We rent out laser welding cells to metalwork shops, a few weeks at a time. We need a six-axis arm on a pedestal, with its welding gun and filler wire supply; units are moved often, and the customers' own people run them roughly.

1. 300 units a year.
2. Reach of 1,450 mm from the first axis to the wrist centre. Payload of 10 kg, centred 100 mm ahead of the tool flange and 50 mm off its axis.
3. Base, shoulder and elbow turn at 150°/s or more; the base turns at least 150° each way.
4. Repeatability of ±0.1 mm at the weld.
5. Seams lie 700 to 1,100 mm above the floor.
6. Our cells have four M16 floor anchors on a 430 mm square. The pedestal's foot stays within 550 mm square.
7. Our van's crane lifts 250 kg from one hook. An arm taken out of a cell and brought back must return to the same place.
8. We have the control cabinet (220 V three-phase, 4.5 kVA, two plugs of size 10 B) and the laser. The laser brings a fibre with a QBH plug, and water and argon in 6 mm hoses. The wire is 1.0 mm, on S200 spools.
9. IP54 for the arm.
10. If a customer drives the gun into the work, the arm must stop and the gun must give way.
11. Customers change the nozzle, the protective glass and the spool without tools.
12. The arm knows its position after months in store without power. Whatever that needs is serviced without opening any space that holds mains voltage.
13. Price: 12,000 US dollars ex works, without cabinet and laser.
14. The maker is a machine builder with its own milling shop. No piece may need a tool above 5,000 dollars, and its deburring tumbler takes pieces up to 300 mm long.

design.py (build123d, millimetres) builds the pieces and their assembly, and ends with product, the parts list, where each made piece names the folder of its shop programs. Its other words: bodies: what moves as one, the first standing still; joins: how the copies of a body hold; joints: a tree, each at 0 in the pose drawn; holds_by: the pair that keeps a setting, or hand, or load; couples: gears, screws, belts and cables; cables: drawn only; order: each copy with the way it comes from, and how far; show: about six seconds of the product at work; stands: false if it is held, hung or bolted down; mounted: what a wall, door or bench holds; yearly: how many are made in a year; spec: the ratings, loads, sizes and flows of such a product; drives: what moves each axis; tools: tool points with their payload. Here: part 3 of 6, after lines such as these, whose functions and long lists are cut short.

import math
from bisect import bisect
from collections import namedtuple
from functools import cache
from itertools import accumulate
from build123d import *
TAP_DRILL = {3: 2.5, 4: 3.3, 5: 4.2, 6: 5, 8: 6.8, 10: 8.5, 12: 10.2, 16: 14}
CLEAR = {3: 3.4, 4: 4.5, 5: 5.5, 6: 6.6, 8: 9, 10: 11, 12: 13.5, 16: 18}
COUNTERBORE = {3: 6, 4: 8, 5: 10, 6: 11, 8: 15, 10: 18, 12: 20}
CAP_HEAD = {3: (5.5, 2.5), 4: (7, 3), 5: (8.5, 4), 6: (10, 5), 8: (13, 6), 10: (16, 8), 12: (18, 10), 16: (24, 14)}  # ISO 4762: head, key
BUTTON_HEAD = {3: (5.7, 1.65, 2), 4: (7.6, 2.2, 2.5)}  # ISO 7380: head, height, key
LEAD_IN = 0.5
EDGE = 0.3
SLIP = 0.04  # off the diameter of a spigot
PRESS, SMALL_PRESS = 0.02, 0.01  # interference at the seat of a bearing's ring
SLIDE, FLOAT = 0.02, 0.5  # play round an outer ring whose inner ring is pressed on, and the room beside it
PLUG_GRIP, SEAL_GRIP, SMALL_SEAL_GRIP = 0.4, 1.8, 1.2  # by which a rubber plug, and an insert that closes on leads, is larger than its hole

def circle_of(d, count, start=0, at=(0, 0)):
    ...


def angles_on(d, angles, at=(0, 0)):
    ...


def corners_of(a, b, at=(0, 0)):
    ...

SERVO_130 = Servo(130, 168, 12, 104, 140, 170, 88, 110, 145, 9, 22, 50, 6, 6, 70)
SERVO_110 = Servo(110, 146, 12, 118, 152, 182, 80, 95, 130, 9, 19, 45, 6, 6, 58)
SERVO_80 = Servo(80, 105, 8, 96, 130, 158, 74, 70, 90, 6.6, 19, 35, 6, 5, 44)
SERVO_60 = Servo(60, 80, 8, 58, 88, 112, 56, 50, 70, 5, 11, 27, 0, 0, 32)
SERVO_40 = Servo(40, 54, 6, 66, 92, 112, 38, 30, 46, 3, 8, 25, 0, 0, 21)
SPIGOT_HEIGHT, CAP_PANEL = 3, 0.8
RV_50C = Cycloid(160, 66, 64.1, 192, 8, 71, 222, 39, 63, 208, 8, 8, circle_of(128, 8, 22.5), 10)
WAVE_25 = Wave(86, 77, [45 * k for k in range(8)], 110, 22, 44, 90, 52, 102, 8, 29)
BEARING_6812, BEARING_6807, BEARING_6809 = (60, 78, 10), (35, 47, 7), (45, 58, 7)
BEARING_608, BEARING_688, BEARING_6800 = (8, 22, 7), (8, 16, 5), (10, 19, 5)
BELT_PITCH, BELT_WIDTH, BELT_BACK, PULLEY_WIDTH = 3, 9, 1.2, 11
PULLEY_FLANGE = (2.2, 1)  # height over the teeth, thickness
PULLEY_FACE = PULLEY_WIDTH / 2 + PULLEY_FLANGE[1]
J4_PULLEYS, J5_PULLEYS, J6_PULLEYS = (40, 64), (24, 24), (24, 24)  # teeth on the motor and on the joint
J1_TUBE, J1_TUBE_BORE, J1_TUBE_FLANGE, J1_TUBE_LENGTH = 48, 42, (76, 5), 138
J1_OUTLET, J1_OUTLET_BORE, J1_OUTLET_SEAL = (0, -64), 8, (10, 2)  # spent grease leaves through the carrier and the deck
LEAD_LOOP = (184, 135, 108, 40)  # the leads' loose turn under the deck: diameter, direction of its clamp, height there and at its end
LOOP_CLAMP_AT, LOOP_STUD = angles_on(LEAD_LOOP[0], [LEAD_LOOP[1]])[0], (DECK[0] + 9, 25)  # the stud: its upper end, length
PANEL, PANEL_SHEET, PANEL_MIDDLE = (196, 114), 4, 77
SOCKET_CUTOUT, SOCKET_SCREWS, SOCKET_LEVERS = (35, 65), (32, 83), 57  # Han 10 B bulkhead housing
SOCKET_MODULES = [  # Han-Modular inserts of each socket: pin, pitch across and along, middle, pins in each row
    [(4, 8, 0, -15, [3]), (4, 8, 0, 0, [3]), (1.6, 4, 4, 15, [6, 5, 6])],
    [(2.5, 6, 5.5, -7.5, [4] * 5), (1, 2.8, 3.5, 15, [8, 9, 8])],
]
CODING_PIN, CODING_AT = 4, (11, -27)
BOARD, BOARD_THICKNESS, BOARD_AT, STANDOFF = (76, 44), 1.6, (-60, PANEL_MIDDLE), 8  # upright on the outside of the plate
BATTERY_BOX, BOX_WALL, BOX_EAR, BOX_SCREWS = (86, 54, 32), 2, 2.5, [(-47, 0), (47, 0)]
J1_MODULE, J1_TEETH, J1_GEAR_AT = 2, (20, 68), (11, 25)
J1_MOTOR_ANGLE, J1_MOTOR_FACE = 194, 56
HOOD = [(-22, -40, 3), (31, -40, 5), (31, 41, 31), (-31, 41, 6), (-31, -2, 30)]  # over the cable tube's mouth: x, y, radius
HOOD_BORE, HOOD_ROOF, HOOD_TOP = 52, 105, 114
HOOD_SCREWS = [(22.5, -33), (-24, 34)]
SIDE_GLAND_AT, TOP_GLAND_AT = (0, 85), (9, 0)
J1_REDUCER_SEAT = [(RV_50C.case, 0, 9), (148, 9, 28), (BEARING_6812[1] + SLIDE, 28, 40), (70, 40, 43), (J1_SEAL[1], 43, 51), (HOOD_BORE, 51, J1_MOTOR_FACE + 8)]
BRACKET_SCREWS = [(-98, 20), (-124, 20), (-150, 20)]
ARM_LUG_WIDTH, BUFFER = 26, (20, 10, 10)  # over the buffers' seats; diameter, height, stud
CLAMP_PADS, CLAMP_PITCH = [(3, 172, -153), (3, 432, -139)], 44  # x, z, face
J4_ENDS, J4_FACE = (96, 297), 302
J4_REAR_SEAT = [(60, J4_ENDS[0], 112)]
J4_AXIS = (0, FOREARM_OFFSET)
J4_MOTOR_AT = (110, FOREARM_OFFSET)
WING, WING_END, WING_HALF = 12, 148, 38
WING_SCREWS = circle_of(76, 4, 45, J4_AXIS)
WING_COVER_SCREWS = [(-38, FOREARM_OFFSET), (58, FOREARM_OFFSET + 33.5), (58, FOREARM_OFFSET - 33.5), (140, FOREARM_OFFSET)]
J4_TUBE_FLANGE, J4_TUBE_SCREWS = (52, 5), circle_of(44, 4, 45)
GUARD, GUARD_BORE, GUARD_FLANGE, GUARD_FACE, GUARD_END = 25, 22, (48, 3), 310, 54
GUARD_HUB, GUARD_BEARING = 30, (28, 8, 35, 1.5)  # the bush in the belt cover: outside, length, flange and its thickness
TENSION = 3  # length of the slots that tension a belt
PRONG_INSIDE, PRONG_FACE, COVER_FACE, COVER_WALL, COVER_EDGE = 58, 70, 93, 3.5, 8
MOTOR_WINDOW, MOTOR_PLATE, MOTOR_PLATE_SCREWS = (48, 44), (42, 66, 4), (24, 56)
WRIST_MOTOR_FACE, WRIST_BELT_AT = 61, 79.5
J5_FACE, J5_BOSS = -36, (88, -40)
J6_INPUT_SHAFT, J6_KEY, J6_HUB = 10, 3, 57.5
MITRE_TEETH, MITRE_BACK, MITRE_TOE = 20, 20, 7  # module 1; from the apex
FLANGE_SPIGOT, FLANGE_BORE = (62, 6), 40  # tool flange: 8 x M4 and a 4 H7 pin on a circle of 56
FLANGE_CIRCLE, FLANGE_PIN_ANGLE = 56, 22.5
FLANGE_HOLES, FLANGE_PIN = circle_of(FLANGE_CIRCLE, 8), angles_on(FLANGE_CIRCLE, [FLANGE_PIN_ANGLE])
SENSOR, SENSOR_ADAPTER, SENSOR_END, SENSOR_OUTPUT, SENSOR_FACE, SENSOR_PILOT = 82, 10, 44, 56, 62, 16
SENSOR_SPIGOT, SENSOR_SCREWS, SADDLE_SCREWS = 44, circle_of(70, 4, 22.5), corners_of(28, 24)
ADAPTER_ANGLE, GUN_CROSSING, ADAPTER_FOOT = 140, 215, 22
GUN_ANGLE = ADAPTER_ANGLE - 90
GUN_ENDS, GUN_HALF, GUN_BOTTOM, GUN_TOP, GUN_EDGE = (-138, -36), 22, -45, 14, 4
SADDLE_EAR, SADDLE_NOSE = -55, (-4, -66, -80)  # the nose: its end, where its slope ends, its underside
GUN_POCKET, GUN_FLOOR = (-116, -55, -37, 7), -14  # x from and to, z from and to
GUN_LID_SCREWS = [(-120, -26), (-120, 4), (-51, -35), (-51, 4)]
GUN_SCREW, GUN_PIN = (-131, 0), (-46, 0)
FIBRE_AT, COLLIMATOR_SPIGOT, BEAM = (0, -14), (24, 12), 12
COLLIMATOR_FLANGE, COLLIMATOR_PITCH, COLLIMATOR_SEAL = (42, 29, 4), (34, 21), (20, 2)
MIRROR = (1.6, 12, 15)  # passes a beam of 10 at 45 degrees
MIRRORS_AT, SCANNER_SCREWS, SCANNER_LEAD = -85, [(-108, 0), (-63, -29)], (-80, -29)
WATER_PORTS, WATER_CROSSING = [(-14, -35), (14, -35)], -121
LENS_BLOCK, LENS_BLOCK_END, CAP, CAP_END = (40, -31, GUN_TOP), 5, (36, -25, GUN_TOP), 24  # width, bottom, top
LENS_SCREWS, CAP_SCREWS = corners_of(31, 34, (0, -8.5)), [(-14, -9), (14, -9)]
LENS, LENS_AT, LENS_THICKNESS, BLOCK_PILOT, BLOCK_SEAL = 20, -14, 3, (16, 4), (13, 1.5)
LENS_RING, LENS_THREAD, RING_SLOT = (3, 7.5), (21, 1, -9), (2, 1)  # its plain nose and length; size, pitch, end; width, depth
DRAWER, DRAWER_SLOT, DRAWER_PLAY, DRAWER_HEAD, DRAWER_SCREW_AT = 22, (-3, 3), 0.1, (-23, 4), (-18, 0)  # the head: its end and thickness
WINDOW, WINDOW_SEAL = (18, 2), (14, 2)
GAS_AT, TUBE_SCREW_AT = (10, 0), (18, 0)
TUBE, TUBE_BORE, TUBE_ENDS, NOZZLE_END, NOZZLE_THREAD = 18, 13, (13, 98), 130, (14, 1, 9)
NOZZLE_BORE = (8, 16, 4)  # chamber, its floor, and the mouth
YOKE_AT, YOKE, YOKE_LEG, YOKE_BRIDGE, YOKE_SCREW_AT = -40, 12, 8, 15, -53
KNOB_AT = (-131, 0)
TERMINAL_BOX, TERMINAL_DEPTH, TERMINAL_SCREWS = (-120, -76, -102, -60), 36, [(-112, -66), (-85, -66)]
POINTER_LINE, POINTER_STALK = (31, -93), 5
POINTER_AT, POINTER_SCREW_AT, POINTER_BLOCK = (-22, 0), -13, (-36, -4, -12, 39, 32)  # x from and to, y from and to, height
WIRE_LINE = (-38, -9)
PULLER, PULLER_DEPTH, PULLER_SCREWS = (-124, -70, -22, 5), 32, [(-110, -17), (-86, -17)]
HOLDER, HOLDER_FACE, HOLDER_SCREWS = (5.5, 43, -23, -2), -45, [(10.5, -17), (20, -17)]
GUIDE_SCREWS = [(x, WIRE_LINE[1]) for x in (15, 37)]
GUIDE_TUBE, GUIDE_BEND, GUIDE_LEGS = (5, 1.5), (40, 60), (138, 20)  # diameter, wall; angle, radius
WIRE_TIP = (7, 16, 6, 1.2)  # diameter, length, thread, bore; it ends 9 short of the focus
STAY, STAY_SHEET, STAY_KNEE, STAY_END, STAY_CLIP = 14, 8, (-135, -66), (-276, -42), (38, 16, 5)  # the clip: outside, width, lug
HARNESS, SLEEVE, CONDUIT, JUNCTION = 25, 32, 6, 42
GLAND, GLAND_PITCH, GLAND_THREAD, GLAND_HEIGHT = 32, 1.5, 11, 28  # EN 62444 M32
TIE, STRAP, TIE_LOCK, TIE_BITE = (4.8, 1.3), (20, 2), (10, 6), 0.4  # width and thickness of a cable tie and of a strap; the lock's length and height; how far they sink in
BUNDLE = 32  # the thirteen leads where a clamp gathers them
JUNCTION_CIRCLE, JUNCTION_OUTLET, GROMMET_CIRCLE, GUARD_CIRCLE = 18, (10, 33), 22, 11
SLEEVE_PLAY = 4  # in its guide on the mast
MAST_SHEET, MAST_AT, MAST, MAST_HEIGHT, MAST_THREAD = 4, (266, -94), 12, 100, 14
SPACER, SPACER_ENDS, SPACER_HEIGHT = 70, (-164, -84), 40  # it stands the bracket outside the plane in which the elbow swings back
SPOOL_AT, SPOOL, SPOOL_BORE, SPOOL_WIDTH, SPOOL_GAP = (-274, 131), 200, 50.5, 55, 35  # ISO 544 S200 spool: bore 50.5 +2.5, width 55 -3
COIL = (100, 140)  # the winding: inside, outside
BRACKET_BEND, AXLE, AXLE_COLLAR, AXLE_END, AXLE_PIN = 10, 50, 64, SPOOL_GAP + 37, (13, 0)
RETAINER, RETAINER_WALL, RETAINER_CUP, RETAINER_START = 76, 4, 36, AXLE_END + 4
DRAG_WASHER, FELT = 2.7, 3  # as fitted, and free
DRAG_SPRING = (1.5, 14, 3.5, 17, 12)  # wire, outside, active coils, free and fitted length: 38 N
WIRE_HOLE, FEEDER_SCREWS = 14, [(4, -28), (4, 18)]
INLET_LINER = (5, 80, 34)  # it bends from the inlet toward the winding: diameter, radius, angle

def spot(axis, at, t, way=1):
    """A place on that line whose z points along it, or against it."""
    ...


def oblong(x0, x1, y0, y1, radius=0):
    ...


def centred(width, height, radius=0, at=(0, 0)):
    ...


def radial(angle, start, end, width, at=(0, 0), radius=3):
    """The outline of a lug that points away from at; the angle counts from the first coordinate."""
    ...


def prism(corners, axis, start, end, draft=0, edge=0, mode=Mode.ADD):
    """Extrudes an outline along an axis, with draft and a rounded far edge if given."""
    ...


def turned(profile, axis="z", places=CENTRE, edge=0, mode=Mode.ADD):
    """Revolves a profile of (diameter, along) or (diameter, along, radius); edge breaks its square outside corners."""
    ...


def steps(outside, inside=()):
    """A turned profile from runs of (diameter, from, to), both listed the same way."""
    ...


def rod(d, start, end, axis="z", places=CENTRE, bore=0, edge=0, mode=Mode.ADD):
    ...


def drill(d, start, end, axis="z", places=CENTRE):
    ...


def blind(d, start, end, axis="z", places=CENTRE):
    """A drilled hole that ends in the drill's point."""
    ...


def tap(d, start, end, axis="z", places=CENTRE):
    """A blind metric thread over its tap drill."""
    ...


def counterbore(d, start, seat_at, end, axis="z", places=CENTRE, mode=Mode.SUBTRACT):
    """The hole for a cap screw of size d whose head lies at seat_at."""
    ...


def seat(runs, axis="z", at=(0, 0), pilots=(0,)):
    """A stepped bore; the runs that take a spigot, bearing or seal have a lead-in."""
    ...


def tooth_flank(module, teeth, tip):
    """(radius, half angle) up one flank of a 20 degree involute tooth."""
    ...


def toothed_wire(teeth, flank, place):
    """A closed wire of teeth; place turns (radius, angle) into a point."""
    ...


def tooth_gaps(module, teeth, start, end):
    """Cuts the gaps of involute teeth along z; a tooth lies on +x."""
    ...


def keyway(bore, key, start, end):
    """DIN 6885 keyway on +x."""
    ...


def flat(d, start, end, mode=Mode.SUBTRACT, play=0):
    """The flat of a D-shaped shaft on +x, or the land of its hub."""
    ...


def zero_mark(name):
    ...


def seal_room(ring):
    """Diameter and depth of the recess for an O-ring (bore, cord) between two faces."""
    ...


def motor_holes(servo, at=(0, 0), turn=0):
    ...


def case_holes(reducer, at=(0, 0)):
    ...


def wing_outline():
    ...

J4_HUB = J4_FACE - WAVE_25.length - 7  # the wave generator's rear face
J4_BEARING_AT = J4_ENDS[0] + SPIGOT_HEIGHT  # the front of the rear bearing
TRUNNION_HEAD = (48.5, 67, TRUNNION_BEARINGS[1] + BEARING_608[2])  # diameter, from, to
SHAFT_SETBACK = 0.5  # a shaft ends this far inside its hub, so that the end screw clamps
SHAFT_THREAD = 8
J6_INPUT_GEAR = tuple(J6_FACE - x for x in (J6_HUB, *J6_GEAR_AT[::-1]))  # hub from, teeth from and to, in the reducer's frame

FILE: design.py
def pin_slot():
    """The spigot centres the adapter; the pin only sets its angle."""
    return radial(FLANGE_PIN_ANGLE, FLANGE_CIRCLE / 2 - 2.5, FLANGE_CIRCLE / 2 + 2.5, 4, radius=2)


def make_sensor_adapter():
    with BuildPart() as part:
        turned(steps([(SENSOR, -4, SENSOR_ADAPTER)], [(FLANGE_SPIGOT[0] + SLIP, -4, 0), (SENSOR_SPIGOT, 0, SENSOR_ADAPTER)]), edge=LEAD_IN)
        counterbore(4, SENSOR_ADAPTER, 5, 0, places=FLANGE_HOLES)
        prism(pin_slot(), "z", 0, SENSOR_ADAPTER, mode=Mode.SUBTRACT)
        drill(5, -4, SENSOR_ADAPTER, places=SENSOR_SCREWS)
        zero_mark("adapter")
    return part.part


def ring_slot():
    return centred(LENS_THREAD[0] + 6, RING_SLOT[0], RING_SLOT[0] / 2 - 0.1)


def make_lens_ring():
    """Holds the focus lens on its shoulder; a blade in its slot turns it."""
    (nose, length), thread = LENS_RING, LENS_THREAD[0]
    with BuildPart() as part:
        turned(steps([(LENS - 0.4, 0, nose), (thread, nose, length)], [(16, 0, length)]), edge=EDGE)
        prism(ring_slot(), "z", length - RING_SLOT[1], length, mode=Mode.SUBTRACT)
    return part.part


def make_nozzle_tube():
    (start, end), (thread, _, length) = TUBE_ENDS, NOZZLE_THREAD
    with BuildPart() as part:
        rod(TUBE - SLIP, start, end, bore=TUBE_BORE, edge=EDGE)
        drill(thread, end - length - 2, end)
    return part.part


def make_nozzle():
    (thread, _, length), end = NOZZLE_THREAD, NOZZLE_END - TUBE_ENDS[1]
    with BuildPart() as part:
        turned([(0, -length), (thread - 2, -length), (thread, 1 - length), (thread, -2), (thread - 1.6, -2), (thread - 1.6, 0), (TUBE, 0), (TUBE, 4), (7, end), (0, end)])
        blind(NOZZLE_BORE[0], -length, NOZZLE_BORE[1])
        drill(NOZZLE_BORE[2], 0, end)
    return part.part


def make_mast():
    with BuildPart() as part:
        rod(MAST, 0, MAST_HEIGHT, edge=EDGE)
        tap(6, 0, MAST_THREAD)
        tap(6, MAST_HEIGHT, MAST_HEIGHT - MAST_THREAD)
    return part.part


AXLE_THREADS = (20, 14)  # M12 from the bracket, M8 for the stud
RETAINER_FACE = SPOOL_GAP + SPOOL_WIDTH + DRAG_WASHER
SPRING_SEAT = RETAINER_START + RETAINER_WALL


def make_spool_axle():
    with BuildPart() as part:
        turned(steps([(AXLE_COLLAR, 0, SPOOL_GAP), (AXLE, SPOOL_GAP, AXLE_END)]), edge=1)
        tap(12, 0, AXLE_THREADS[0])
        tap(8, AXLE_END, AXLE_END - AXLE_THREADS[1])
        blind(4, AXLE_END, AXLE_END - 11, places=[AXLE_PIN])
    return part.part


def make_spool_retainer():
    """The spring in its cup presses it on the spool; the axle's pin keeps it, and so the hand nut, from turning."""
    end = RETAINER_FACE + RETAINER_WALL
    with BuildPart() as part:
        turned(steps([(AXLE, RETAINER_START, RETAINER_FACE), (RETAINER, RETAINER_FACE, end)], [(CLEAR[8], RETAINER_START, SPRING_SEAT), (RETAINER_CUP, SPRING_SEAT, end)]), edge=LEAD_IN)
        drill(CLEAR[4], RETAINER_START, SPRING_SEAT, places=[AXLE_PIN])
    return part.part


def make_drag_spring():
    wire, outside, *_, fitted = DRAG_SPRING
    with BuildPart() as part:
        rod(outside, 0, fitted, bore=outside - 2 * wire)
    return part.part


def make_wire_guide():
    (d, wall), (angle, radius), (first, last) = GUIDE_TUBE, GUIDE_BEND, GUIDE_LEGS
    with BuildPart() as part:
        with BuildLine(Plane.XZ):
            shank = Line((0, 0), (first, 0))
            bend = JernArc(shank @ 1, shank % 1, radius, angle)
            PolarLine(bend @ 1, last, angle)
        with BuildSketch(Plane.YZ):
            Circle(d / 2)
            Circle(d / 2 - wall, mode=Mode.SUBTRACT)
        sweep()
    return part.part


# ================================================================ Milled pieces


def slot_at(at, width):
    return centred(width + TENSION, width, width / 2, at)

def make_lead_hood():
    """It turns with the turret, clear of the fixed tube; its two glands grip every lead that comes up through J1."""
    with BuildPart() as part:
        prism(HOOD, "z", J1_MOTOR_FACE, HOOD_TOP)
        seat([(HOOD_BORE, J1_MOTOR_FACE, HOOD_ROOF)])
        drill(GLAND, HOOD_ROOF, HOOD_TOP, places=[TOP_GLAND_AT])
        drill(GLAND, HOOD[0][1], 0, "y", [SIDE_GLAND_AT])
        drill(CLEAR[5], J1_MOTOR_FACE, HOOD_TOP, places=HOOD_SCREWS)
    return part.part


def spacer_outline():
    return oblong(*SPACER_ENDS, 0, SPACER_HEIGHT, 3)


def make_bracket_spacer():
    with BuildPart() as part:
        prism(spacer_outline(), "y", 0, SPACER)
        drill(CLEAR[8], 0, SPACER, "y", BRACKET_SCREWS)
    return part.part


def make_j4_motor_plate():
    front, back = J4_ENDS[0], J4_ENDS[0] - WING
    with BuildPart() as part:
        prism(wing_outline(), "x", back, front)
        rod(J4_REAR_SEAT[0][0] - SLIP, front, J4_BEARING_AT, "x", [J4_AXIS])
        seat(J4_PLATE_SEAT, "x", J4_AXIS)
        counterbore(5, back, back + 5.5, front, "x", WING_SCREWS)
        drill(4, back, front, "x", WING_COVER_SCREWS)
        prism(slot_at(J4_MOTOR_AT, SERVO_60.spigot + 0.1), "x", back, front, mode=Mode.SUBTRACT)
        for at in motor_holes(SERVO_60, J4_MOTOR_AT):
            prism(slot_at(at, CLEAR[5]), "x", back, front, mode=Mode.SUBTRACT)
            prism(slot_at(at, COUNTERBORE[5]), "x", back, back + 5.5, mode=Mode.SUBTRACT)
    return part.part


J4_PLATE_FLOOR = J4_BEARING_AT - BEARING_6807[2] - 2 * FLOAT
J4_PLATE_SEAT = [(BEARING_6807[1] + SLIDE, J4_BEARING_AT, J4_PLATE_FLOOR), (43, J4_PLATE_FLOOR, J4_ENDS[0] - WING)]


def make_wrist_motor_plate():
    (width, height, thick), depth = MOTOR_PLATE, WRIST_MOTOR_FACE - PRONG_FACE
    with BuildPart() as part:
        prism(centred(width, height, 4), "z", 0, thick)
        prism(centred(width, width, 4), "z", depth, 0)
        seat([(SERVO_40.spigot, depth, thick)])
        counterbore(3, thick, -2, depth, places=motor_holes(SERVO_40))
        for at in corners_of(*MOTOR_PLATE_SCREWS):
            prism(slot_at(at, CLEAR[4]), "z", 0, thick, mode=Mode.SUBTRACT)
    return part.part


GUN_PLACE = Pos(GUN_CROSSING, 0, 0) * Rot(0, GUN_ANGLE, 0)  # in the flange's frame
SENSOR_SEAT = GUN_PLACE.inverse() * spot("x", (0, 0), SENSOR_FACE)  # in the gun's frame


def adapter_outline():
    end, slope, under = SADDLE_NOSE
    heel, toe = [(SENSOR_SEAT * Pos(0, side * ADAPTER_FOOT, 0)).position for side in (1, -1)]
    throat = toe.X + (under - toe.Z) / math.tan(math.radians(GUN_ANGLE))
    return [(GUN_ENDS[0], GUN_BOTTOM), (GUN_ENDS[1] + 2, GUN_BOTTOM), (end, slope), (end, under), (throat, under, 7), (toe.X, toe.Z), (heel.X, heel.Z), (-120, SADDLE_EAR, 7), (GUN_ENDS[0], SADDLE_EAR)]


def make_angle_adapter():
    with BuildPart() as foot:
        counterbore(5, 130, 12, 0, mode=Mode.ADD, places=SADDLE_SCREWS)
        rod(SENSOR_PILOT, 0, 4)
    with BuildPart() as part:
        prism(adapter_outline(), "y", -GUN_HALF, GUN_HALF)
        add(foot.part.moved(SENSOR_SEAT), mode=Mode.SUBTRACT)
        drill(CLEAR[5], GUN_BOTTOM, SADDLE_EAR - 1, places=[GUN_SCREW])
        blind(4, GUN_BOTTOM, GUN_BOTTOM - 7, places=[GUN_PIN])
        tap(6, SADDLE_NOSE[2], SADDLE_NOSE[2] + 14, places=[POINTER_AT])
        tap(4, GUN_HALF, GUN_HALF - 11, "y", [*TERMINAL_SCREWS, (YOKE_AT, YOKE_SCREW_AT)])
        tap(4, -GUN_HALF, 11 - GUN_HALF, "y", [*TERMINAL_SCREWS, (YOKE_AT, YOKE_SCREW_AT)])
    return part.part


def make_gun_body():
    (rear, front), (spigot, depth) = GUN_ENDS, COLLIMATOR_SPIGOT
    with BuildPart() as part:
        prism(oblong(-GUN_HALF, GUN_HALF, GUN_BOTTOM, GUN_TOP, GUN_EDGE), "x", rear, front)
        prism(oblong(*GUN_POCKET, 6), "y", GUN_FLOOR, GUN_HALF, mode=Mode.SUBTRACT)
        # The beam's way
        seat([(spigot, rear, rear + depth)], "x", FIBRE_AT)
        drill(BEAM, rear, GUN_POCKET[0] + 6, "x", [FIBRE_AT])
        seat([(BLOCK_PILOT[0], front, front - BLOCK_PILOT[1])], "x")
        drill(BEAM, front, GUN_POCKET[1] - 6, "x")
        # Cooling water
        blind(TAP_DRILL[5], rear, WATER_CROSSING + 2, "x", WATER_PORTS)
        drill(5, rear, rear + 6, "x", WATER_PORTS)
        blind(TAP_DRILL[4], -GUN_HALF, WATER_PORTS[1][0], "y", [(WATER_CROSSING, WATER_PORTS[0][1])])
        drill(4, -GUN_HALF, 5 - GUN_HALF, "y", [(WATER_CROSSING, WATER_PORTS[0][1])])
        # Fastenings and the scanner's lead
        tap(3, GUN_HALF, GUN_HALF - 6, "y", GUN_LID_SCREWS)
        drill(3, GUN_FLOOR, -GUN_HALF, "y", SCANNER_SCREWS)
        drill(4, GUN_FLOOR, -GUN_HALF, "y", PULLER_SCREWS)
        drill(8, GUN_FLOOR, -GUN_HALF, "y", [SCANNER_LEAD])
        tap(3, rear, rear + 7, "x", corners_of(*COLLIMATOR_PITCH, FIBRE_AT))
        tap(3, front, front - 9, "x", LENS_SCREWS)
        tap(5, GUN_BOTTOM, GUN_BOTTOM + 8.5, places=[GUN_SCREW])
        blind(4, GUN_BOTTOM, GUN_BOTTOM + 7, places=[GUN_PIN])
        drill(5, GUN_TOP, FIBRE_AT[1], places=[KNOB_AT])
    return part.part


def drawer_outline(width, top, radius=0):
    """Across the beam: round below it, and straight up to top."""
    half = width / 2
    return [(-half, -half, half), (half, -half, half), (half, top, radius), (-half, top, radius)]


BLOCK_SPIGOT = BLOCK_PILOT[1] - seal_room(BLOCK_SEAL)[1]
LENS_SCREW_SEAT = DRAWER_SLOT[0]
WINDOW_AT = DRAWER_SLOT[1] - seal_room(WINDOW_SEAL)[1] - WINDOW[1]


def make_lens_block():
    (width, bottom, top), start, floor = LENS_BLOCK, GUN_ENDS[1], DRAWER_SLOT[0]
    with BuildPart() as part:
        prism(oblong(-width / 2, width / 2, bottom, top, GUN_EDGE), "x", start, LENS_BLOCK_END)
        rod(BLOCK_PILOT[0] - SLIP, start - BLOCK_SPIGOT, start, "x")
        prism(drawer_outline(DRAWER, top + 8, 7), "x", floor, LENS_BLOCK_END, mode=Mode.SUBTRACT)
        seat([(LENS_THREAD[0], floor, LENS_THREAD[2]), (LENS, LENS_THREAD[2], LENS_AT)], "x", pilots=())
        drill(BEAM, start - BLOCK_SPIGOT, LENS_AT, "x")
        counterbore(3, LENS_BLOCK_END, LENS_SCREW_SEAT, start, "x", LENS_SCREWS)
        tap(3, LENS_BLOCK_END, LENS_BLOCK_END - 9, "x", CAP_SCREWS)
        tap(3, top, top - 5, places=[DRAWER_SCREW_AT])
    return part.part


def drawer_head():
    half = (DRAWER - DRAWER_PLAY) / 2
    return oblong(-half, half, GUN_TOP, GUN_TOP + DRAWER_HEAD[1])


def make_window_drawer():
    back, front = DRAWER_SLOT[0], DRAWER_SLOT[1] - DRAWER_PLAY
    with BuildPart() as part:
        prism(drawer_outline(DRAWER - DRAWER_PLAY, GUN_TOP), "x", back, front)
        prism(drawer_head(), "x", DRAWER_HEAD[0], front)
        seat([(WINDOW[0], front, WINDOW_AT), (WINDOW_SEAL[0], WINDOW_AT, back)], "x", pilots=())
        drill(CLEAR[3], GUN_TOP, GUN_TOP + DRAWER_HEAD[1], places=[DRAWER_SCREW_AT])
    return part.part


def make_lens_cap():
    """Its tongue centres it in the drawer's slot."""
    (width, bottom, top), tongue = CAP, DRAWER_SLOT[1]
    with BuildPart() as part:
        prism(drawer_outline(DRAWER - DRAWER_PLAY, top), "x", tongue, LENS_BLOCK_END)
        chamfer(part.edges().filter_by(Axis.Y).group_by(Axis.Z)[-1].sort_by(Axis.X)[0], 1)
        prism(oblong(-width / 2, width / 2, bottom, top, GUN_EDGE), "x", LENS_BLOCK_END, CAP_END)
        seat([(TUBE, CAP_END, TUBE_ENDS[0])], "x")
        drill(BEAM, tongue, TUBE_ENDS[0], "x")
        counterbore(3, CAP_END, CAP_END - 9, LENS_BLOCK_END, "x", CAP_SCREWS)
        drill(4, top, 0, places=[TUBE_SCREW_AT])
        drill(TAP_DRILL[5], bottom, 0, places=[GAS_AT])
        drill(5, bottom, bottom + 7, places=[GAS_AT])
        tap(4, -width / 2, 9 - width / 2, "y", HOLDER_SCREWS)
    return part.part


def make_guide_holder():
    back = -CAP[0] / 2
    with BuildPart() as part:
        prism(oblong(*HOLDER, 2), "y", back, HOLDER_FACE)
        counterbore(4, HOLDER_FACE, HOLDER_FACE + 4, back, "y", HOLDER_SCREWS)
        drill(GUIDE_TUBE[0], *HOLDER[:2], "x", [WIRE_LINE])
        drill(3, HOLDER_FACE, WIRE_LINE[0], "y", GUIDE_SCREWS)
    return part.part


def make_pointer_block():
    *plan, height = POINTER_BLOCK
    top = SADDLE_NOSE[2]
    with BuildPart() as part:
        prism(oblong(*plan, 4), "z", top - height, top)
        drill(CLEAR[6], top - height, top, places=[POINTER_AT])
        drill(POINTER_STALK, plan[0], plan[1], "x", [POINTER_LINE])
        drill(3, plan[3], POINTER_LINE[0], "y", [(POINTER_SCREW_AT, POINTER_LINE[1])])
    return part.part


# ================================================================ Bought pieces


def hexagon(across):
    return circle_of(across / math.cos(math.radians(30)), 6)


def screw_shank(d, length):
    tip = min(0.12 * d, 0.6)
    return [(0, -length), (d - 2 * tip, -length), (d, tip - length), (d, 0)]


@cache
def make_screw(standard, d, length):
    with BuildPart() as part:
        if standard == "ISO4762":
            head, key = CAP_HEAD[d]
            turned([*screw_shank(d, length), (head, 0), (head, 0.9 * d), (head - 0.2 * d, d), (0, d)])
            prism(hexagon(key), "z", d, 0.45 * d, mode=Mode.SUBTRACT)
        elif standard == "ISO7380":
            head, height, key = BUTTON_HEAD[d]
            turned([*screw_shank(d, length), (head, 0), (head, 0.15 * height), (0.75 * head, 0.8 * height, height), (0.42 * head, height), (0, height)])
            prism(hexagon(key), "z", height, 0.3 * height, mode=Mode.SUBTRACT)
        else:
            turned([*screw_shank(d, length), (0, 0)])
            if standard == "ISO4026":
                prism(hexagon(d / 2), "z", 0, -0.39 * length, mode=Mode.SUBTRACT)
    return part.part


def make_nut(d, across, height):
    with BuildPart() as part:
        prism(hexagon(across), "z", 0, height)
        turned([(d, 0), (across, 0), (1.16 * across, 0.11 * height), (1.16 * across, 0.89 * height), (across, height), (d, height)], mode=Mode.INTERSECT)
    return part.part


def make_hand_nut():
    """DIN 466 M8."""
    with BuildPart() as part:
        turned(steps([(16, 0, 10.4), (32, 10.4, 18.4)], [(8, 0, 18.4)]), edge=LEAD_IN)
    return part.part


def make_ring(bore, outside, width):
    """A washer, a lens (with no bore) or a plain seal."""
    with BuildPart() as part:
        rod(outside, 0, width, bore=bore)
    return part.part


def make_dowel(d, length):
    with BuildPart() as part:
        rod(d, 0, length, edge=d / 10)
    return part.part


def make_bearing_ring(size, outer, floating=False):
    """A floating outer ring is held along the axis by its balls alone."""
    bore, outside, width = size
    (split, track), balls = [bore + share * (outside - bore) for share in (0.32, 0.7)], (0.3 * width, 0.7 * width)
    with BuildPart() as part:
        rod(outside, 0, width, bore=split + SLIP) if outer else rod(split, 0, width, bore=bore)
        if floating:
            drill(track + SLIP, balls[0] - SLIP, balls[1] + SLIP) if outer else rod(track, *balls, bore=bore)
    return part.part


def make_lip_seal(size):
    bore, outside, width = size
    with BuildPart() as part:
        turned([(bore + 1, 0), (outside, 0), (outside, width), (outside - 3, width), (outside - 3, 1.5), (bore + 3, 1.5), (bore + 3, width - 1), (bore, width - 1), (bore, width - 3)])
    return part.part


def make_o_ring(bore, cord):
    with BuildPart() as part:
        Torus((bore + cord) / 2, cord / 2)
    return part.part


def make_plug(hole, head, depth, bore=0, grip=PLUG_GRIP):
    """A rubber blanking plug or grommet; its head lies on z = 0."""
    with BuildPart() as part:
        turned([(bore, -depth), (hole - 1, -depth), (hole + grip, 1 - depth), (hole + grip, 0), (head, 0), (head, 2.5, 1.5), (bore, 2.5)])
    return part.part


def make_lead_seal(hole, head, depth, leads, grip=SEAL_GRIP):
    """A slit rubber insert that closes round each of its leads, given as (diameter, place)."""
    with BuildPart() as part:
        add(make_plug(hole, head, depth, grip=grip))
        for d, at in leads:
            drill(d, -depth, 3, places=[at])
    return part.part


def make_lifting_plug():
    """It keeps the eye bolt's thread clean while the robot works."""
    with BuildPart() as part:
        turned([*screw_shank(16, 10), (22, 0), (22, 3, 1), (0, 3)])
        prism(hexagon(8), "z", 3, -3, mode=Mode.SUBTRACT)
    return part.part


def make_guard_bearing():
    outside, length, flange, thick = GUARD_BEARING
    with BuildPart() as part:
        turned(steps([(outside + PRESS, thick - length, 0), (flange, 0, thick)], [(GUARD + 0.2, thick - length, thick)]), edge=EDGE)
    return part.part


def make_buffer():
    d, height, stud = BUFFER
    with BuildPart() as part:
        turned([*screw_shank(6, stud), (d, 0), (d, height, 4), (0, height)])
    return part.part


def make_battery_box():
    length, width, height = BATTERY_BOX
    with BuildPart() as part:
        prism(centred(length, width, 4), "z", 0, height, edge=3)
        prism(centred(length + 18, 12, 4), "z", 0, BOX_EAR)
        prism(centred(length - 2 * BOX_WALL, width - 2 * BOX_WALL, 2), "z", 0, height - BOX_WALL, mode=Mode.SUBTRACT)
        drill(CLEAR[3], 0, BOX_EAR, places=BOX_SCREWS)
    return part.part


def make_anchor():
    with BuildPart() as part:
        turned([(0, 0), (16, 0), (16, 46), (13, 48), (0, 48)])
    return part.part


def make_stop_pin():
    with BuildPart() as part:
        turned([*screw_shank(16, 20), (24, 0), (24, 22, 4), (0, 22)])
        prism(hexagon(10), "z", 22, 12, mode=Mode.SUBTRACT)
    return part.part


def make_grease_nipple():
    with BuildPart() as part:
        prism(hexagon(7), "z", 0, 3)
        turned([*screw_shank(6, 5.5), (6, 3), (4.4, 5), (6.5, 6.5), (6.5, 8), (4, 10), (0, 10)])
    return part.part


def make_standoff():
    with BuildPart() as part:
        prism(hexagon(5.5), "z", 0, STANDOFF)
        rod(3, -PANEL_SHEET, 0)
        drill(3, 2, STANDOFF)
    return part.part


def socket_pins(across, pitch, middle, rows):
    return [(across * (k - (count - 1) / 2), middle + pitch * (row - (len(rows) - 1) / 2)) for row, count in enumerate(rows) for k in range(count)]


def make_socket(which):
    """A bulkhead housing with its locking lever. Key and coding pin change sides from one socket to the other, so that neither takes the other's plug."""
    side = (1, -1)[which]
    with BuildPart() as part:
        prism(centred(43, 93, 4), "z", 0, 4)
        prism(centred(41, 72, 4), "z", 4, 28)
        prism(centred(SOCKET_CUTOUT[0] - 1, SOCKET_CUTOUT[1] - 1, 2), "z", -16, 0)
        prism(centred(SOCKET_LEVERS, 60, 3), "z", 16, 20)
        prism([(side * x, y) for x, y in ((-16, -31), (16, -31), (16, 25), (10, 31), (-16, 31))], "z", 12, 28, mode=Mode.SUBTRACT)
        rod(CODING_PIN, 12, 27, places=[(side * CODING_AT[0], CODING_AT[1])])
        for pin, *pattern in SOCKET_MODULES[which]:
            rod(pin, 12, 22, places=socket_pins(*pattern))
        drill(CLEAR[4], 0, 4, places=corners_of(*SOCKET_SCREWS))
    return part.part


def servo_section(servo):
    """The finned square of a servo motor, notched at the corners for its screws."""
    half, notch = servo.frame / 2, servo.circle / math.sqrt(8) - 0.75 * servo.hole - 1
    fin, deep = 0.5 * notch, servo.frame / 50
    side = [(half, -notch), (half, -fin - 2 * deep), (half - deep, -fin - deep), (half, -fin), (half, fin), (half - deep, fin + deep), (half, fin + 2 * deep), (half, notch), (notch, notch)]
    return [(x * c - y * s, x * s + y * c) for c, s in ((1, 0), (0, 1), (-1, 0), (0, -1)) for x, y in side]


def servo_plugs(servo):
    """The ends of the power and the encoder plug, on the motor's -x side."""
    out = servo.frame / 2 + {SERVO_40: 1.5, SERVO_110: 12}.get(servo, servo.frame / 6)
    return (-out, 0, -(servo.stator + servo.brake) / 2), (-min(out, servo.cap / 2 + 12), 0, -(servo.brake + servo.length) / 2)


def make_motor_stator(servo):
    with BuildPart() as part:
        prism(centred(servo.frame, servo.frame), "z", -servo.flange, 0)
        rod(servo.corner, -servo.flange, 0, mode=Mode.INTERSECT)
        rod(servo.spigot - SLIP, 0, SPIGOT_HEIGHT)
        prism(servo_section(servo), "z", -servo.flange, -servo.stator)
        drill(servo.hole, -servo.flange, 0, places=motor_holes(servo))
        drill(servo.rotor + 1, -servo.flange - 4, 8 - servo.stator)
        drill(servo.shaft + 0.1, SPIGOT_HEIGHT, -servo.stator)
    return part.part


def make_motor_brake(servo):
    x, y, z = servo_plugs(servo)[0]
    with BuildPart() as part:
        prism(servo_section(servo), "z", -servo.stator, -servo.brake)
        rod(min(servo.frame / 4.5, servo.brake - servo.stator - 4), x, 0, "x", [(y, z)])
        if servo in (SERVO_130, SERVO_110):  # the heads of the tie bolts
            rod(CAP_HEAD[5][0], 1 - servo.brake, -5 - servo.brake, places=circle_of(0.83 * servo.frame, 4, 45), edge=LEAD_IN)
        drill(servo.rotor + 1, z - 2.2, z + 2.2)
        drill(servo.shaft + 1, -servo.stator, -servo.brake)
    return part.part


def make_motor_encoder(servo):
    x, y, z = servo_plugs(servo)[1]
    with BuildPart() as part:
        if servo is SERVO_80:
            prism(centred(servo.cap, servo.cap, servo.cap / 4), "z", -servo.brake, -servo.length, edge=4)
            drill(2 * servo.hole, -servo.brake, -servo.length, places=motor_holes(servo))
        else:
            turned([(0, -servo.brake), (servo.cap, -servo.brake), (servo.cap, -servo.length, servo.cap / 12), (0, -servo.length)])
        rod(servo.frame / 6 + 2, x, 0, "x", [(y, z)])
        drill(0.7 * servo.cap, -servo.brake, 3 - servo.length)
        if servo is not SERVO_40:  # the end face's sunk panel, and the heads of the cap's screws
            drill(0.55 * servo.cap, -servo.length, CAP_PANEL - servo.length)
            rod(servo.cap / 14, 1 - servo.length, -1 - servo.length, places=circle_of(0.72 * servo.cap, 4, 45), edge=EDGE)
    return part.part


def make_motor_rotor(servo):
    (_, _, brake), (_, _, encoder) = servo_plugs(servo)
    with BuildPart() as part:
        rod(servo.shaft, encoder, servo.out, edge=EDGE)
        rod(servo.rotor, -servo.flange - 4.1, 8.1 - servo.stator)
        rod(servo.rotor, brake - 2, brake + 2)
        rod(0.55 * servo.cap, encoder, encoder + 1)
        if servo.key:
            prism(oblong(0, servo.shaft / 2 + servo.key / 2 - 0.5, -servo.key / 2, servo.key / 2), "z", 8, servo.out - 2)
            drill(servo.end, servo.out, servo.out - 16)
        else:
            flat(servo.shaft, SPIGOT_HEIGHT + 2, servo.out)
    return part.part


def main_bearings(reducer):
    """Where the two angular-contact bearings of a cycloidal reducer begin."""
    return reducer.case_from + 6, reducer.length - 18


def reducer_o_ring(reducer):
    return (reducer.flange_to + reducer.case_to) / 2


def make_reducer_case(reducer):
    (first, second), d = main_bearings(reducer), reducer.carrier
    with BuildPart() as part:
        turned(steps(
            [(reducer.case - SLIP, reducer.case_from, reducer.flange_from), (reducer.flange, reducer.flange_from, reducer.flange_to), (reducer.case - SLIP, reducer.flange_to, reducer.case_to)],
            [(d + 11, reducer.case_from, first), (d + 1, first, first + 10), (d - 10, first + 10, second), (d + 1, second, reducer.case_to)],
        ), edge=EDGE)
        rod(reducer.case + 1, reducer_o_ring(reducer) - 1.4, reducer_o_ring(reducer) + 1.4, bore=reducer.case - 3.2, mode=Mode.SUBTRACT)
        drill(CLEAR[reducer.screw], reducer.flange_from, reducer.flange_to, places=case_holes(reducer))
    return part.part


CARRIER_THREAD = 22


def make_reducer_carrier(reducer):
    (first, second), d = main_bearings(reducer), reducer.carrier
    bore = [(J1_TUBE + 0.2, 0, 40), (reducer.bore, 40, reducer.length)] if reducer is RV_50C else [(reducer.bore, 0, reducer.length)]
    with BuildPart() as part:
        turned(steps([(d - SLIP, 0, first - 0.05), (d - 12.1, first - 0.05, second + 10.05), (d, second + 10.05, reducer.length)], bore), edge=EDGE)
        drill(reducer.out_screw, 0, CARRIER_THREAD, places=reducer.out_holes)
        if reducer is RV_50C:  # the grease outlet, from between the main bearings
            drill(J1_OUTLET_BORE, 0, 36, places=[J1_OUTLET])
            drill(J1_OUTLET_BORE - 2, J1_OUTLET[1], -d / 2, "y", [(J1_OUTLET[0], 32)])
    return part.part


def make_main_bearing(reducer):
    return make_ring(reducer.carrier - 12, reducer.carrier + 1, 10)


def make_centre_gear():
    lift = RV_50C.flange_to
    (start, end), top = [z + lift for z in J1_GEAR_AT], J1_REDUCER_SEAT[2][2] + lift
    with BuildPart() as part:
        turned(steps([(64, 40.05, start), (J1_MODULE * (J1_TEETH[1] + 2), start, end), (64, end, top - BEARING_6812[2]), (BEARING_6812[0], top - BEARING_6812[2], top)], [(52, 40.05, top)]))
        tooth_gaps(J1_MODULE, J1_TEETH[1], start, end)
    return part.part


def make_input_gear(servo, seal, length):
    """The sleeve that a reducer's maker supplies for the motor's shaft."""
    with BuildPart() as part:
        turned(steps([(seal[0], 4.5, length - 16), (24, length - 16, length)], [(servo.shaft, 4.5, servo.out), (CLEAR[servo.end], servo.out, servo.out + 8), (COUNTERBORE[servo.end], servo.out + 8, length)]), edge=EDGE)
        keyway(servo.shaft, servo.key, 4.5, servo.out)
    return part.part


def wave_sizes(wave):
    """Pitch diameter, the bearing's bore, and the input shaft."""
    return (63.5, 74, 38) if wave is WAVE_25 else (43.2, 50, 14)


def make_circular_spline(wave):
    (pitch, race, shaft), start = wave_sizes(wave), wave.flange_from
    with BuildPart() as part:
        turned(steps(
            [(wave.output - SLIP, 0, start - 0.5), (race + 2, start - 0.5, start + 0.95), (race - 0.1, start + 0.95, start + 4.55), (race + 2, start + 4.55, start + 5.5)],
            [(shaft + 0.1, 0, 6), (pitch + 0.4, 6, start + 5.5)],
        ))
        drill(4, 0, 11, places=angles_on(wave.out_circle, wave.out_angles))
    return part.part


def make_flexspline(wave):
    (pitch, race, shaft), start, wall = wave_sizes(wave), wave.flange_from, wave.length - 3
    with BuildPart() as part:
        turned(steps(
            [(wave.flange - SLIP, start, wave.flange_to), (wave.back - SLIP, wave.flange_to, wave.length)],
            [(race + 4, start, start + 1), (race + 8, start + 1, start + 4.5), (race + 4, start + 4.5, wall), (shaft + 0.1, wall, wave.length)],
        ))
        rod(pitch, 8, wall, bore=pitch - 1.6)
        drill(CLEAR[4], start, wave.flange_to, places=case_holes(wave))
    return part.part


def make_wave_bearing(wave):
    race = wave_sizes(wave)[1]
    return make_ring(race, race + 8, 3.5)


J5_PULLEY_AT = WRIST_BELT_AT + J5_FACE  # from the output face
J5_SHAFT_END = J5_PULLEY_AT + PULLEY_FACE - SHAFT_SETBACK


def make_wave_generator(wave, keyed=False):
    pitch, _, shaft = wave_sizes(wave)
    with BuildPart() as part:
        if wave.bore:
            hub = J4_FACE - J4_HUB
            turned(steps([(shaft, 1, 9), (pitch - 1.8, 9, 17), (shaft, 17, wave.length + 0.1), (J4_TUBE_FLANGE[0], wave.length + 0.1, hub)], [(wave.bore, 1, hub - 2.5), (BEARING_6807[0], hub - 2.5, hub)]))
            drill(3, wave.length + 0.1, hub, places=J4_TUBE_SCREWS)
        else:
            shoulder, end = (J6_INPUT_GEAR[0], J6_INPUT_GEAR[2] - SHAFT_SETBACK) if keyed else (J5_PULLEY_AT - PULLEY_FACE, J5_SHAFT_END)
            turned(steps([(shaft, 1, 6.1), (pitch - 6, 6.1, 9), (pitch - 1.8, 9, 17), (shaft + 4, 17, wave.length - 3.1), (shaft, wave.length - 3.1, shoulder), (J6_INPUT_SHAFT, shoulder, end)]))
            if keyed:
                prism(oblong(0, (J6_INPUT_SHAFT + J6_KEY) / 2 - 0.3, -J6_KEY / 2, J6_KEY / 2), "z", shoulder + 0.5, end - 0.5)
            else:
                flat(J6_INPUT_SHAFT, shoulder, end)
            drill(4, end - SHAFT_THREAD, end)
    return part.part


def pulley_diameter(teeth):
    return teeth * BELT_PITCH / math.pi - 0.76


HUB_SCREW_AT = -PULLEY_WIDTH / 2 - 4.5


def pulley_rim(teeth):
    d = pulley_diameter(teeth)
    rod(d, -PULLEY_WIDTH / 2, PULLEY_WIDTH / 2)
    drill(1.8, -PULLEY_WIDTH / 2, PULLEY_WIDTH / 2, places=circle_of(d - 0.6, teeth, 180 / teeth))


def flanged_rim(teeth):
    pulley_rim(teeth)
    for side in (1, -1):
        rod(pulley_diameter(teeth) + 2 * PULLEY_FLANGE[0], side * PULLEY_WIDTH / 2, side * PULLEY_FACE)


def make_motor_pulley(teeth, bore):
    hub = -PULLEY_FACE - 7
    with BuildPart() as part:
        flanged_rim(teeth)
        rod(bore + 8, hub, -PULLEY_FACE)
        drill(bore, hub, PULLEY_FACE)
        drill(3, 0, bore, "x", [(0, HUB_SCREW_AT)])
    return part.part


def make_joint_pulley(teeth, bore):
    with BuildPart() as part:
        pulley_rim(teeth)
        drill(bore, -PULLEY_WIDTH, PULLEY_WIDTH)
        drill(4, 0, pulley_diameter(teeth), "x")
    return part.part


def make_j5_pulley():
    with BuildPart() as part:
        flanged_rim(J5_PULLEYS[1])
        drill(J6_INPUT_SHAFT, -PULLEY_FACE, PULLEY_FACE)
        flat(J6_INPUT_SHAFT, -PULLEY_FACE, PULLEY_FACE, Mode.ADD, 0.02)
    return part.part


def make_j6_pulley():
    hub, bore = TRUNNION_HEAD[2] - WRIST_BELT_AT, BEARING_608[0]
    with BuildPart() as part:
        flanged_rim(J6_PULLEYS[1])
        rod(12, hub, -PULLEY_FACE)
        drill(bore, hub, PULLEY_FACE)
        flat(bore, hub, PULLEY_FACE, Mode.ADD, 0.02)
    return part.part


def band(a, b, distance, thick):
    """The face of a band that is taut round two circles of radius a and b; the first lies at the origin, the second along +x."""
    lean = math.degrees(math.acos((a - b) / distance))

    def loop(back):
        (p, q, r), (s, t, u) = angles_on(2 * (a + back), (lean, 180, -lean)), angles_on(2 * (b + back), (-lean, 0, lean), (distance, 0))
        return Wire([Edge.make_three_point_arc(p, q, r), Edge.make_line(r, s), Edge.make_three_point_arc(s, t, u), Edge.make_line(u, p)])

    return Face(loop(thick), [loop(0)])


def make_belt(teeth, distance):
    with BuildPart() as part:
        extrude(band(*(pulley_diameter(count) / 2 for count in teeth), distance, BELT_BACK), BELT_WIDTH / 2, both=True)
    return part.part


def make_mitre_gear():
    """Module 1, 20 teeth; the apex is the origin."""
    cone, bore = math.sqrt(0.5), BEARING_688[0]
    virtual = MITRE_TEETH / cone
    flank = tooth_flank(1, virtual, virtual / 2 + 1.1)
    slopes = [(r * cone / (MITRE_TEETH / 2 + (virtual / 2 - r) * cone), a / cone) for r, a in flank]
    section = lambda z: toothed_wire(MITRE_TEETH, slopes, lambda s, a: Vector(s * z * math.cos(a), s * z * math.sin(a), z))
    with BuildPart() as part:
        turned([(bore, MITRE_TOE), (12, MITRE_TOE), (13.9, 6.05), (21.4, 9.3), (16, 12), (16, MITRE_BACK - 0.5), (10.5, MITRE_BACK - 0.5), (10.5, MITRE_BACK), (bore, MITRE_BACK)])
        add(Solid.make_loft([section(5), section(MITRE_BACK + 1)], ruled=True), mode=Mode.INTERSECT)
        flat(bore, MITRE_TOE, MITRE_BACK, Mode.ADD, 0.02)
    return part.part


CLAMP_EYE, CLAMP_STRAP = HARNESS / 2 + 2.5, 3


def make_twin_clamp():
    eyes = [(side * CLAMP_PITCH / 2, CLAMP_EYE) for side in (1, -1)]
    with BuildPart() as part:
        prism(centred(CLAMP_PITCH, 20), "z", 0, CLAMP_STRAP)
        rod(2 * CLAMP_EYE - 0.2, -10, 10, "y", eyes)
        drill(HARNESS, -10, 10, "y", eyes)
        drill(CLEAR[6], 0, CLAMP_STRAP)
    return part.part


LOOP_BOSS = (LOOP_STUD[0] - LOOP_STUD[1] - LEAD_LOOP[2], 31)  # its thread, from the clamp's middle


def make_loop_clamp():
    """The leads pass along x; it hangs by the boss on top."""
    ring, top = LOOP_BOSS
    with BuildPart() as part:
        rod(2 * ring, -10, 10, "x", edge=1)
        prism(centred(18, 2 * ring + 24, 3), "z", -3, 3)
        rod(9, 3, 7, places=[(0, side * (ring + 6)) for side in (1, -1)], edge=LEAD_IN)
        prism(hexagon(13), "z", 0, top)
        drill(BUNDLE, -10, 10, "x")
        drill(8, ring, top)
    return part.part

def make_tie(section, d, beside=0):
    """A tie drawn tight round a hose, and round a thinner one that lies beside it on +x."""
    (width, thick), (length, height) = section, TIE_LOCK
    inside, lock = d / 2 - TIE_BITE, d / 2 + beside
    with BuildPart() as part:
        if beside:
            extrude(band(inside, beside / 2 - TIE_BITE, (d + beside) / 2, thick), width / 2, both=True)
        else:
            rod(2 * (inside + thick), -width / 2, width / 2, bore=2 * inside)
        prism(centred(length, width + 3, 1), "x", lock, lock + height)
    return part.part


def make_stay_clip():
    """In the gun's frame."""
    (outside, width, lug), (x, z) = STAY_CLIP, STAY_END
    with BuildPart() as part:
        prism(oblong(x - width / 2, x + width / 2, z - 7, FIBRE_AT[1], 2), "y", -GUN_HALF, lug - GUN_HALF)
        rod(outside, x - width / 2, x + width / 2, "x", [FIBRE_AT])
        drill(SLEEVE, x - width / 2, x + width / 2, "x", [FIBRE_AT])
        drill(CLEAR[5], -GUN_HALF, lug - GUN_HALF, "y", [STAY_END])
    return part.part


def make_small_gland():
    with BuildPart() as part:
        prism(hexagon(11), "z", 0, 3)
        turned([(0, -6), (8, -6), (8, 3), (10.5, 3), (10.5, 13, 2), (0, 13)])
        drill(5, -6, 13)
    return part.part


def make_gland(leads=((HARNESS, (0, 0)),)):
    """Its nut closes an insert on the leads, given as (diameter, place)."""
    with BuildPart() as part:
        prism(hexagon(38), "z", 0, 6)
        turned([(0, -GLAND_THREAD), (GLAND, -GLAND_THREAD), (GLAND, 0), (33, 0), (33, 9), (38, 9), (38, GLAND_HEIGHT, 6), (0, GLAND_HEIGHT)])
        drill(HARNESS + 2, -GLAND_THREAD, GLAND_HEIGHT / 2)
        for d, at in leads:
            drill(d, 0, GLAND_HEIGHT, places=[at])
    return part.part


def make_junction():
    """The moulded block in which the harness parts into the motors' leads; they leave its slanted face toward the web."""
    low, high = JUNCTION_OUTLET
    with BuildPart() as part:
        prism(centred(42, 42, 10), "z", 0, JUNCTION)
        prism([(low - 20, high + 20), (low + 20, high - 20), (low + 20, high + 20)], "x", -30, 30, mode=Mode.SUBTRACT)
        drill(GLAND, 0, 10)
        drill(HARNESS, 0, JUNCTION / 2)
    return part.part


LUG, LUG_END = 0.8, -18


def make_earth_lug():
    with BuildPart() as part:
        rod(8, 0, LUG)
        prism(oblong(LUG_END, 0, -2, 2), "z", 0, LUG)
        rod(5, LUG_END, -9, "x", [(0, 2.7)], bore=3)
        drill(4.3, 0, LUG)
    return part.part


MAST_CLAMP_EYE = 28


def make_sleeve_guide():
    """The sleeve slides through it, over flared mouths."""
    bore = SLEEVE + SLEEVE_PLAY
    with BuildPart() as part:
        prism(oblong(-24, 24, 0, 52, 5), "x", -22, 22)
        turned([(0, -22), (bore + 8, -22), (bore, -12, 20), (bore, 12, 20), (bore + 8, 22), (0, 22)], "x", [(0, MAST_CLAMP_EYE)], mode=Mode.SUBTRACT)
        turned([*screw_shank(6, 12), (0, 0)])
        # The seam between its halves, and the heads of the screws that close it
        for side in (1, -1):
            prism(centred(1.6, 1, at=(side * 24, MAST_CLAMP_EYE)), "x", -22, 22, mode=Mode.SUBTRACT)
        rod(CAP_HEAD[4][0], -4, 1, places=corners_of(26, 32), edge=LEAD_IN)
    return part.part


def make_spool():
    with BuildPart() as part:
        turned(steps([(SPOOL, 0, 4), (COIL[0], 4, SPOOL_WIDTH - 4), (SPOOL, SPOOL_WIDTH - 4, SPOOL_WIDTH)], [(SPOOL_BORE, 0, SPOOL_WIDTH)]), edge=1)
        rod(94, 14, SPOOL_WIDTH, bore=66, mode=Mode.SUBTRACT)
    return part.part


def make_wire_coil():
    return make_ring(*COIL, SPOOL_WIDTH - 8)


FEEDER_FOOT, FEEDER_ROLLS, FEEDER_PLATE, FEEDER_TOP = 11, [(-15.5, 58), (15.5, 58)], (-24, -6), (78, 88)
FEEDER_MOTOR_SCREWS = angles_on(40, (255, 285), FEEDER_ROLLS[1])
FEEDER_NIPPLES, FEEDER_GAP, FEEDER_MOTOR_END = (-22, 130), (46, 70), -88


def make_feeder_body():
    """The frame, with the pin of the pressure roll and the knob of its spring."""
    back, face = FEEDER_PLATE
    with BuildPart() as part:
        prism(oblong(back, 12, -52, 28, 3), "z", 0, FEEDER_FOOT)
        prism([(-30, 8), (28, 8), (28, 88, 4), (-52, 88, 4), (-52, 36, 4), (-30, 30)], "x", back, face)
        prism(oblong(-50, 26, *FEEDER_TOP, 2), "x", face, 8)
        rod(8, face, 5, "x", FEEDER_ROLLS[:1])
        turned(steps([(20, back, back + 6), (8.2, back + 6, face)]), "x", FEEDER_ROLLS[1:], mode=Mode.SUBTRACT)
        prism(oblong(back, back + 6, -48, -40), "z", 87, 118)
        prism(oblong(28, 36, 24, 88, 2), "x", back, face)
        rod(20, 36, 50, "y", [(back + 7, 82)], edge=2)
        drill(CLEAR[4], back, face, "x", FEEDER_MOTOR_SCREWS)
        drill(8, 0, FEEDER_TOP[1])
        drill(6, 0, FEEDER_FOOT, places=FEEDER_SCREWS)
    return part.part


def make_feeder_roll():
    with BuildPart() as part:
        rod(30, -5, 5, bore=8, edge=1)
    return part.part


def make_feeder_motor():
    back = FEEDER_PLATE[0]
    with BuildPart() as part:
        turned([(0, 5), (8, 5), (8, back + 6), (20, back + 6), (20, back), (50, back), (50, back - 20), (42, back - 20), (42, FEEDER_MOTOR_END, 4), (0, FEEDER_MOTOR_END)], "x", FEEDER_ROLLS[1:])
        drill(4, back, back - 10, "x", FEEDER_MOTOR_SCREWS)
    return part.part


def make_inlet_guide():
    start, end = FEEDER_NIPPLES[0], FEEDER_GAP[0]
    with BuildPart() as part:
        turned([(2, start), (11, start), (11, 0), (8, 0), (8, end - 6), (4, end), (2, end)])
        drill(INLET_LINER[0], start, start / 2)
    return part.part


def make_outlet_guide():
    start, top, end = FEEDER_GAP[1], FEEDER_TOP[1], FEEDER_NIPPLES[1]
    with BuildPart() as part:
        turned([(2, start), (4, start), (8, start + 6), (8, top), (14, top), (14, top + 24), (9, top + 24), (9, end), (2, end)])
    return part.part


SENSOR_PLUG = (-SENSOR / 2 - 8, 0, 30)


def make_sensor_body():
    with BuildPart() as part:
        turned([(0, SENSOR_ADAPTER - 3), (SENSOR_SPIGOT - SLIP, SENSOR_ADAPTER - 3), (SENSOR_SPIGOT - SLIP, SENSOR_ADAPTER), (SENSOR, SENSOR_ADAPTER), (SENSOR, 26), (SENSOR - 3, 27), (SENSOR - 3, SENSOR_END, 2), (40, SENSOR_END), (40, 30), (0, 30)])
        rod(9, SENSOR_PLUG[0], -30, "x", [SENSOR_PLUG[1:]])
        drill(9, 24, SENSOR_END, places=SENSOR_SCREWS)
        drill(CLEAR[5], SENSOR_ADAPTER, 24, places=SENSOR_SCREWS)
    return part.part


def make_sensor_output():
    with BuildPart() as part:
        turned([(0, 30), (40, 30), (40, SENSOR_END), (SENSOR_OUTPUT + 3, SENSOR_END), (SENSOR_OUTPUT + 3, 49), (SENSOR_OUTPUT - 4, 51), (SENSOR_OUTPUT, 54), (SENSOR_OUTPUT, SENSOR_FACE), (SENSOR_PILOT - SLIP, SENSOR_FACE), (SENSOR_PILOT - SLIP, SENSOR_FACE + 3), (0, SENSOR_FACE + 3)])
        drill(5, SENSOR_FACE - 11, SENSOR_FACE, places=SADDLE_SCREWS)
    return part.part


FIBRE_END = 120  # behind the gun's body


COLLIMATOR_NOSE = COLLIMATOR_SPIGOT[1] - seal_room(COLLIMATOR_SEAL)[1]
PLUG_NIPPLES, NIPPLE_AT = [(90, 100), (72, 62)], (0, 21)  # water in and out: where each leaves the plug, and its mouth


def make_collimator():
    (spigot, _), (width, height, thick) = COLLIMATOR_SPIGOT, COLLIMATOR_FLANGE
    with BuildPart() as part:
        prism(centred(width, height, 3), "z", 0, thick)
        turned(steps([(spigot - SLIP, -COLLIMATOR_NOSE, 0), (height, 0, thick), (34, thick, 46), (29, 46, 66)]), edge=LEAD_IN)
        turned(steps([(16, -COLLIMATOR_NOSE, 4), (LENS, 4, 7), (16, 7, 66)]), mode=Mode.SUBTRACT)
        drill(CLEAR[3], 0, thick, places=corners_of(*COLLIMATOR_PITCH))
    return part.part


def make_fibre_plug():
    """QBH, with its water jacket."""
    with BuildPart() as part:
        turned(steps([(16, 50, 66), (24, 66, 96), (21, 96, FIBRE_END)]), edge=LEAD_IN)
        for z, mouth in PLUG_NIPPLES:
            rod(8, 0, NIPPLE_AT[1] + 4, "y", [(0, z)])
            rod(6, z, mouth, places=[NIPPLE_AT])
            drill(3, 8, NIPPLE_AT[1] + 2, "y", [(0, z)])
            drill(2.5, z, mouth, places=[NIPPLE_AT])
        rod(20, 69, 93, bore=14, mode=Mode.SUBTRACT)
    return part.part


# The mirrors' faces lie where the beam's lines cross; x is the normal, and z lies in the fold
MIRRORS = [Pos(MIRRORS_AT, 0, FIBRE_AT[1]) * Rot(0, -135, 0), Pos(MIRRORS_AT, 0, 0) * Rot(0, 45, 0)]


def make_scanner():
    """Two galvanometers on crossed axes, on their carrier; the mirrors fold the beam from the fibre's line to the nozzle's."""
    (x0, x1, z0, z1), (thick, width, length) = GUN_POCKET, MIRROR
    first, second = [mirror * Pos(-thick / 2, 0, 0) for mirror in MIRRORS]
    axis = [(second.position.X, second.position.Z)]
    with BuildPart() as part:
        prism(oblong(x0 + 1, x1 - 1, z0 + 1, z1 - 1, 6), "y", GUN_FLOOR, GUN_FLOOR + 3)
        with Locations(first * Pos(0, 0, length / 2 + 11.5)):
            Cylinder(5, 13)
            Cylinder(thick / 2, 11.5, align=(Align.CENTER, Align.CENTER, Align.MAX))
            with Locations((0, -7, 0)):
                Box(6, 10, 8)
        rod(11, 8, GUN_HALF - 1, "y", axis)
        rod(thick, width / 2, 8, "y", axis)
        prism(oblong(MIRRORS_AT + 9, MIRRORS_AT + 15, -20, -10), "y", GUN_FLOOR, 16)
        prism([(MIRRORS_AT, -4), (MIRRORS_AT + 9, -16), (MIRRORS_AT + 15, -10), (MIRRORS_AT + 4, 0)], "y", 11, 16)
        drill(CLEAR[3], GUN_FLOOR, GUN_FLOOR + 3, "y", SCANNER_SCREWS)
        drill(7, GUN_FLOOR, GUN_FLOOR + 3, "y", [SCANNER_LEAD])
    return part.part


def make_scan_mirror():
    with BuildPart() as part:
        Box(*MIRROR, align=(Align.MAX, Align.CENTER, Align.CENTER))
    return part.part


def make_wire_tip():
    d, length, thread, bore = WIRE_TIP
    with BuildPart() as part:
        turned([(GUIDE_TUBE[0], 0), (d, 0), (d, thread + 2), (2 * bore, length), (bore, length), (bore, thread + 1), (2, thread), (GUIDE_TUBE[0], thread)])
    return part.part


def make_drawer_screw():
    with BuildPart() as part:
        turned([*screw_shank(3, 8), (6, 0), (6, 5), (12, 5), (12, 7.5), (0, 7.5)])
    return part.part


FITTING = 15


def make_push_fitting():
    with BuildPart() as part:
        turned(steps([(5, -4, 0), (9, 0, FITTING - 3), (10, FITTING - 3, FITTING)], [(2.5, -4, FITTING)]))
    return part.part


def make_thumb_screw():
    reach = GUN_TOP - FIBRE_AT[1] - COLLIMATOR_SPIGOT[0] / 2 + 2
    with BuildPart() as part:
        turned([*screw_shank(5, reach), (10, 0), (7, 8), (7, 18), (18, 20), (18, 32, 3), (0, 32)])
    return part.part


def make_clamp_lever():
    with BuildPart() as part:
        turned([*screw_shank(5, YOKE_BRIDGE + 3), (11, 0), (11, 11, 2), (0, 11)])
        prism([(2, 2), (2, 9), (-42, 30), (-54, 32, 3), (-55, 22, 3), (-44, 23)], "y", -4, 4)
    return part.part


def make_pointer_knob():
    with BuildPart() as part:
        turned([*screw_shank(6, POINTER_BLOCK[4] + 11), (22, 0), (22, 16), (15, 20), (15, 54), (32, 60), (32, 72, 4), (0, 72)])
        drill(12, 56, 72, places=circle_of(38, 5))
    return part.part


def make_terminal_box():
    with BuildPart() as part:
        prism(oblong(*TERMINAL_BOX, 4), "y", GUN_HALF, GUN_HALF + TERMINAL_DEPTH, edge=2)
        rod(11, TERMINAL_BOX[0] - 8, TERMINAL_BOX[1] + 6, "x", [POINTER_LINE], edge=1)
        counterbore(4, GUN_HALF + TERMINAL_DEPTH, GUN_HALF + TERMINAL_DEPTH - 5, GUN_HALF, "y", TERMINAL_SCREWS)
    return part.part
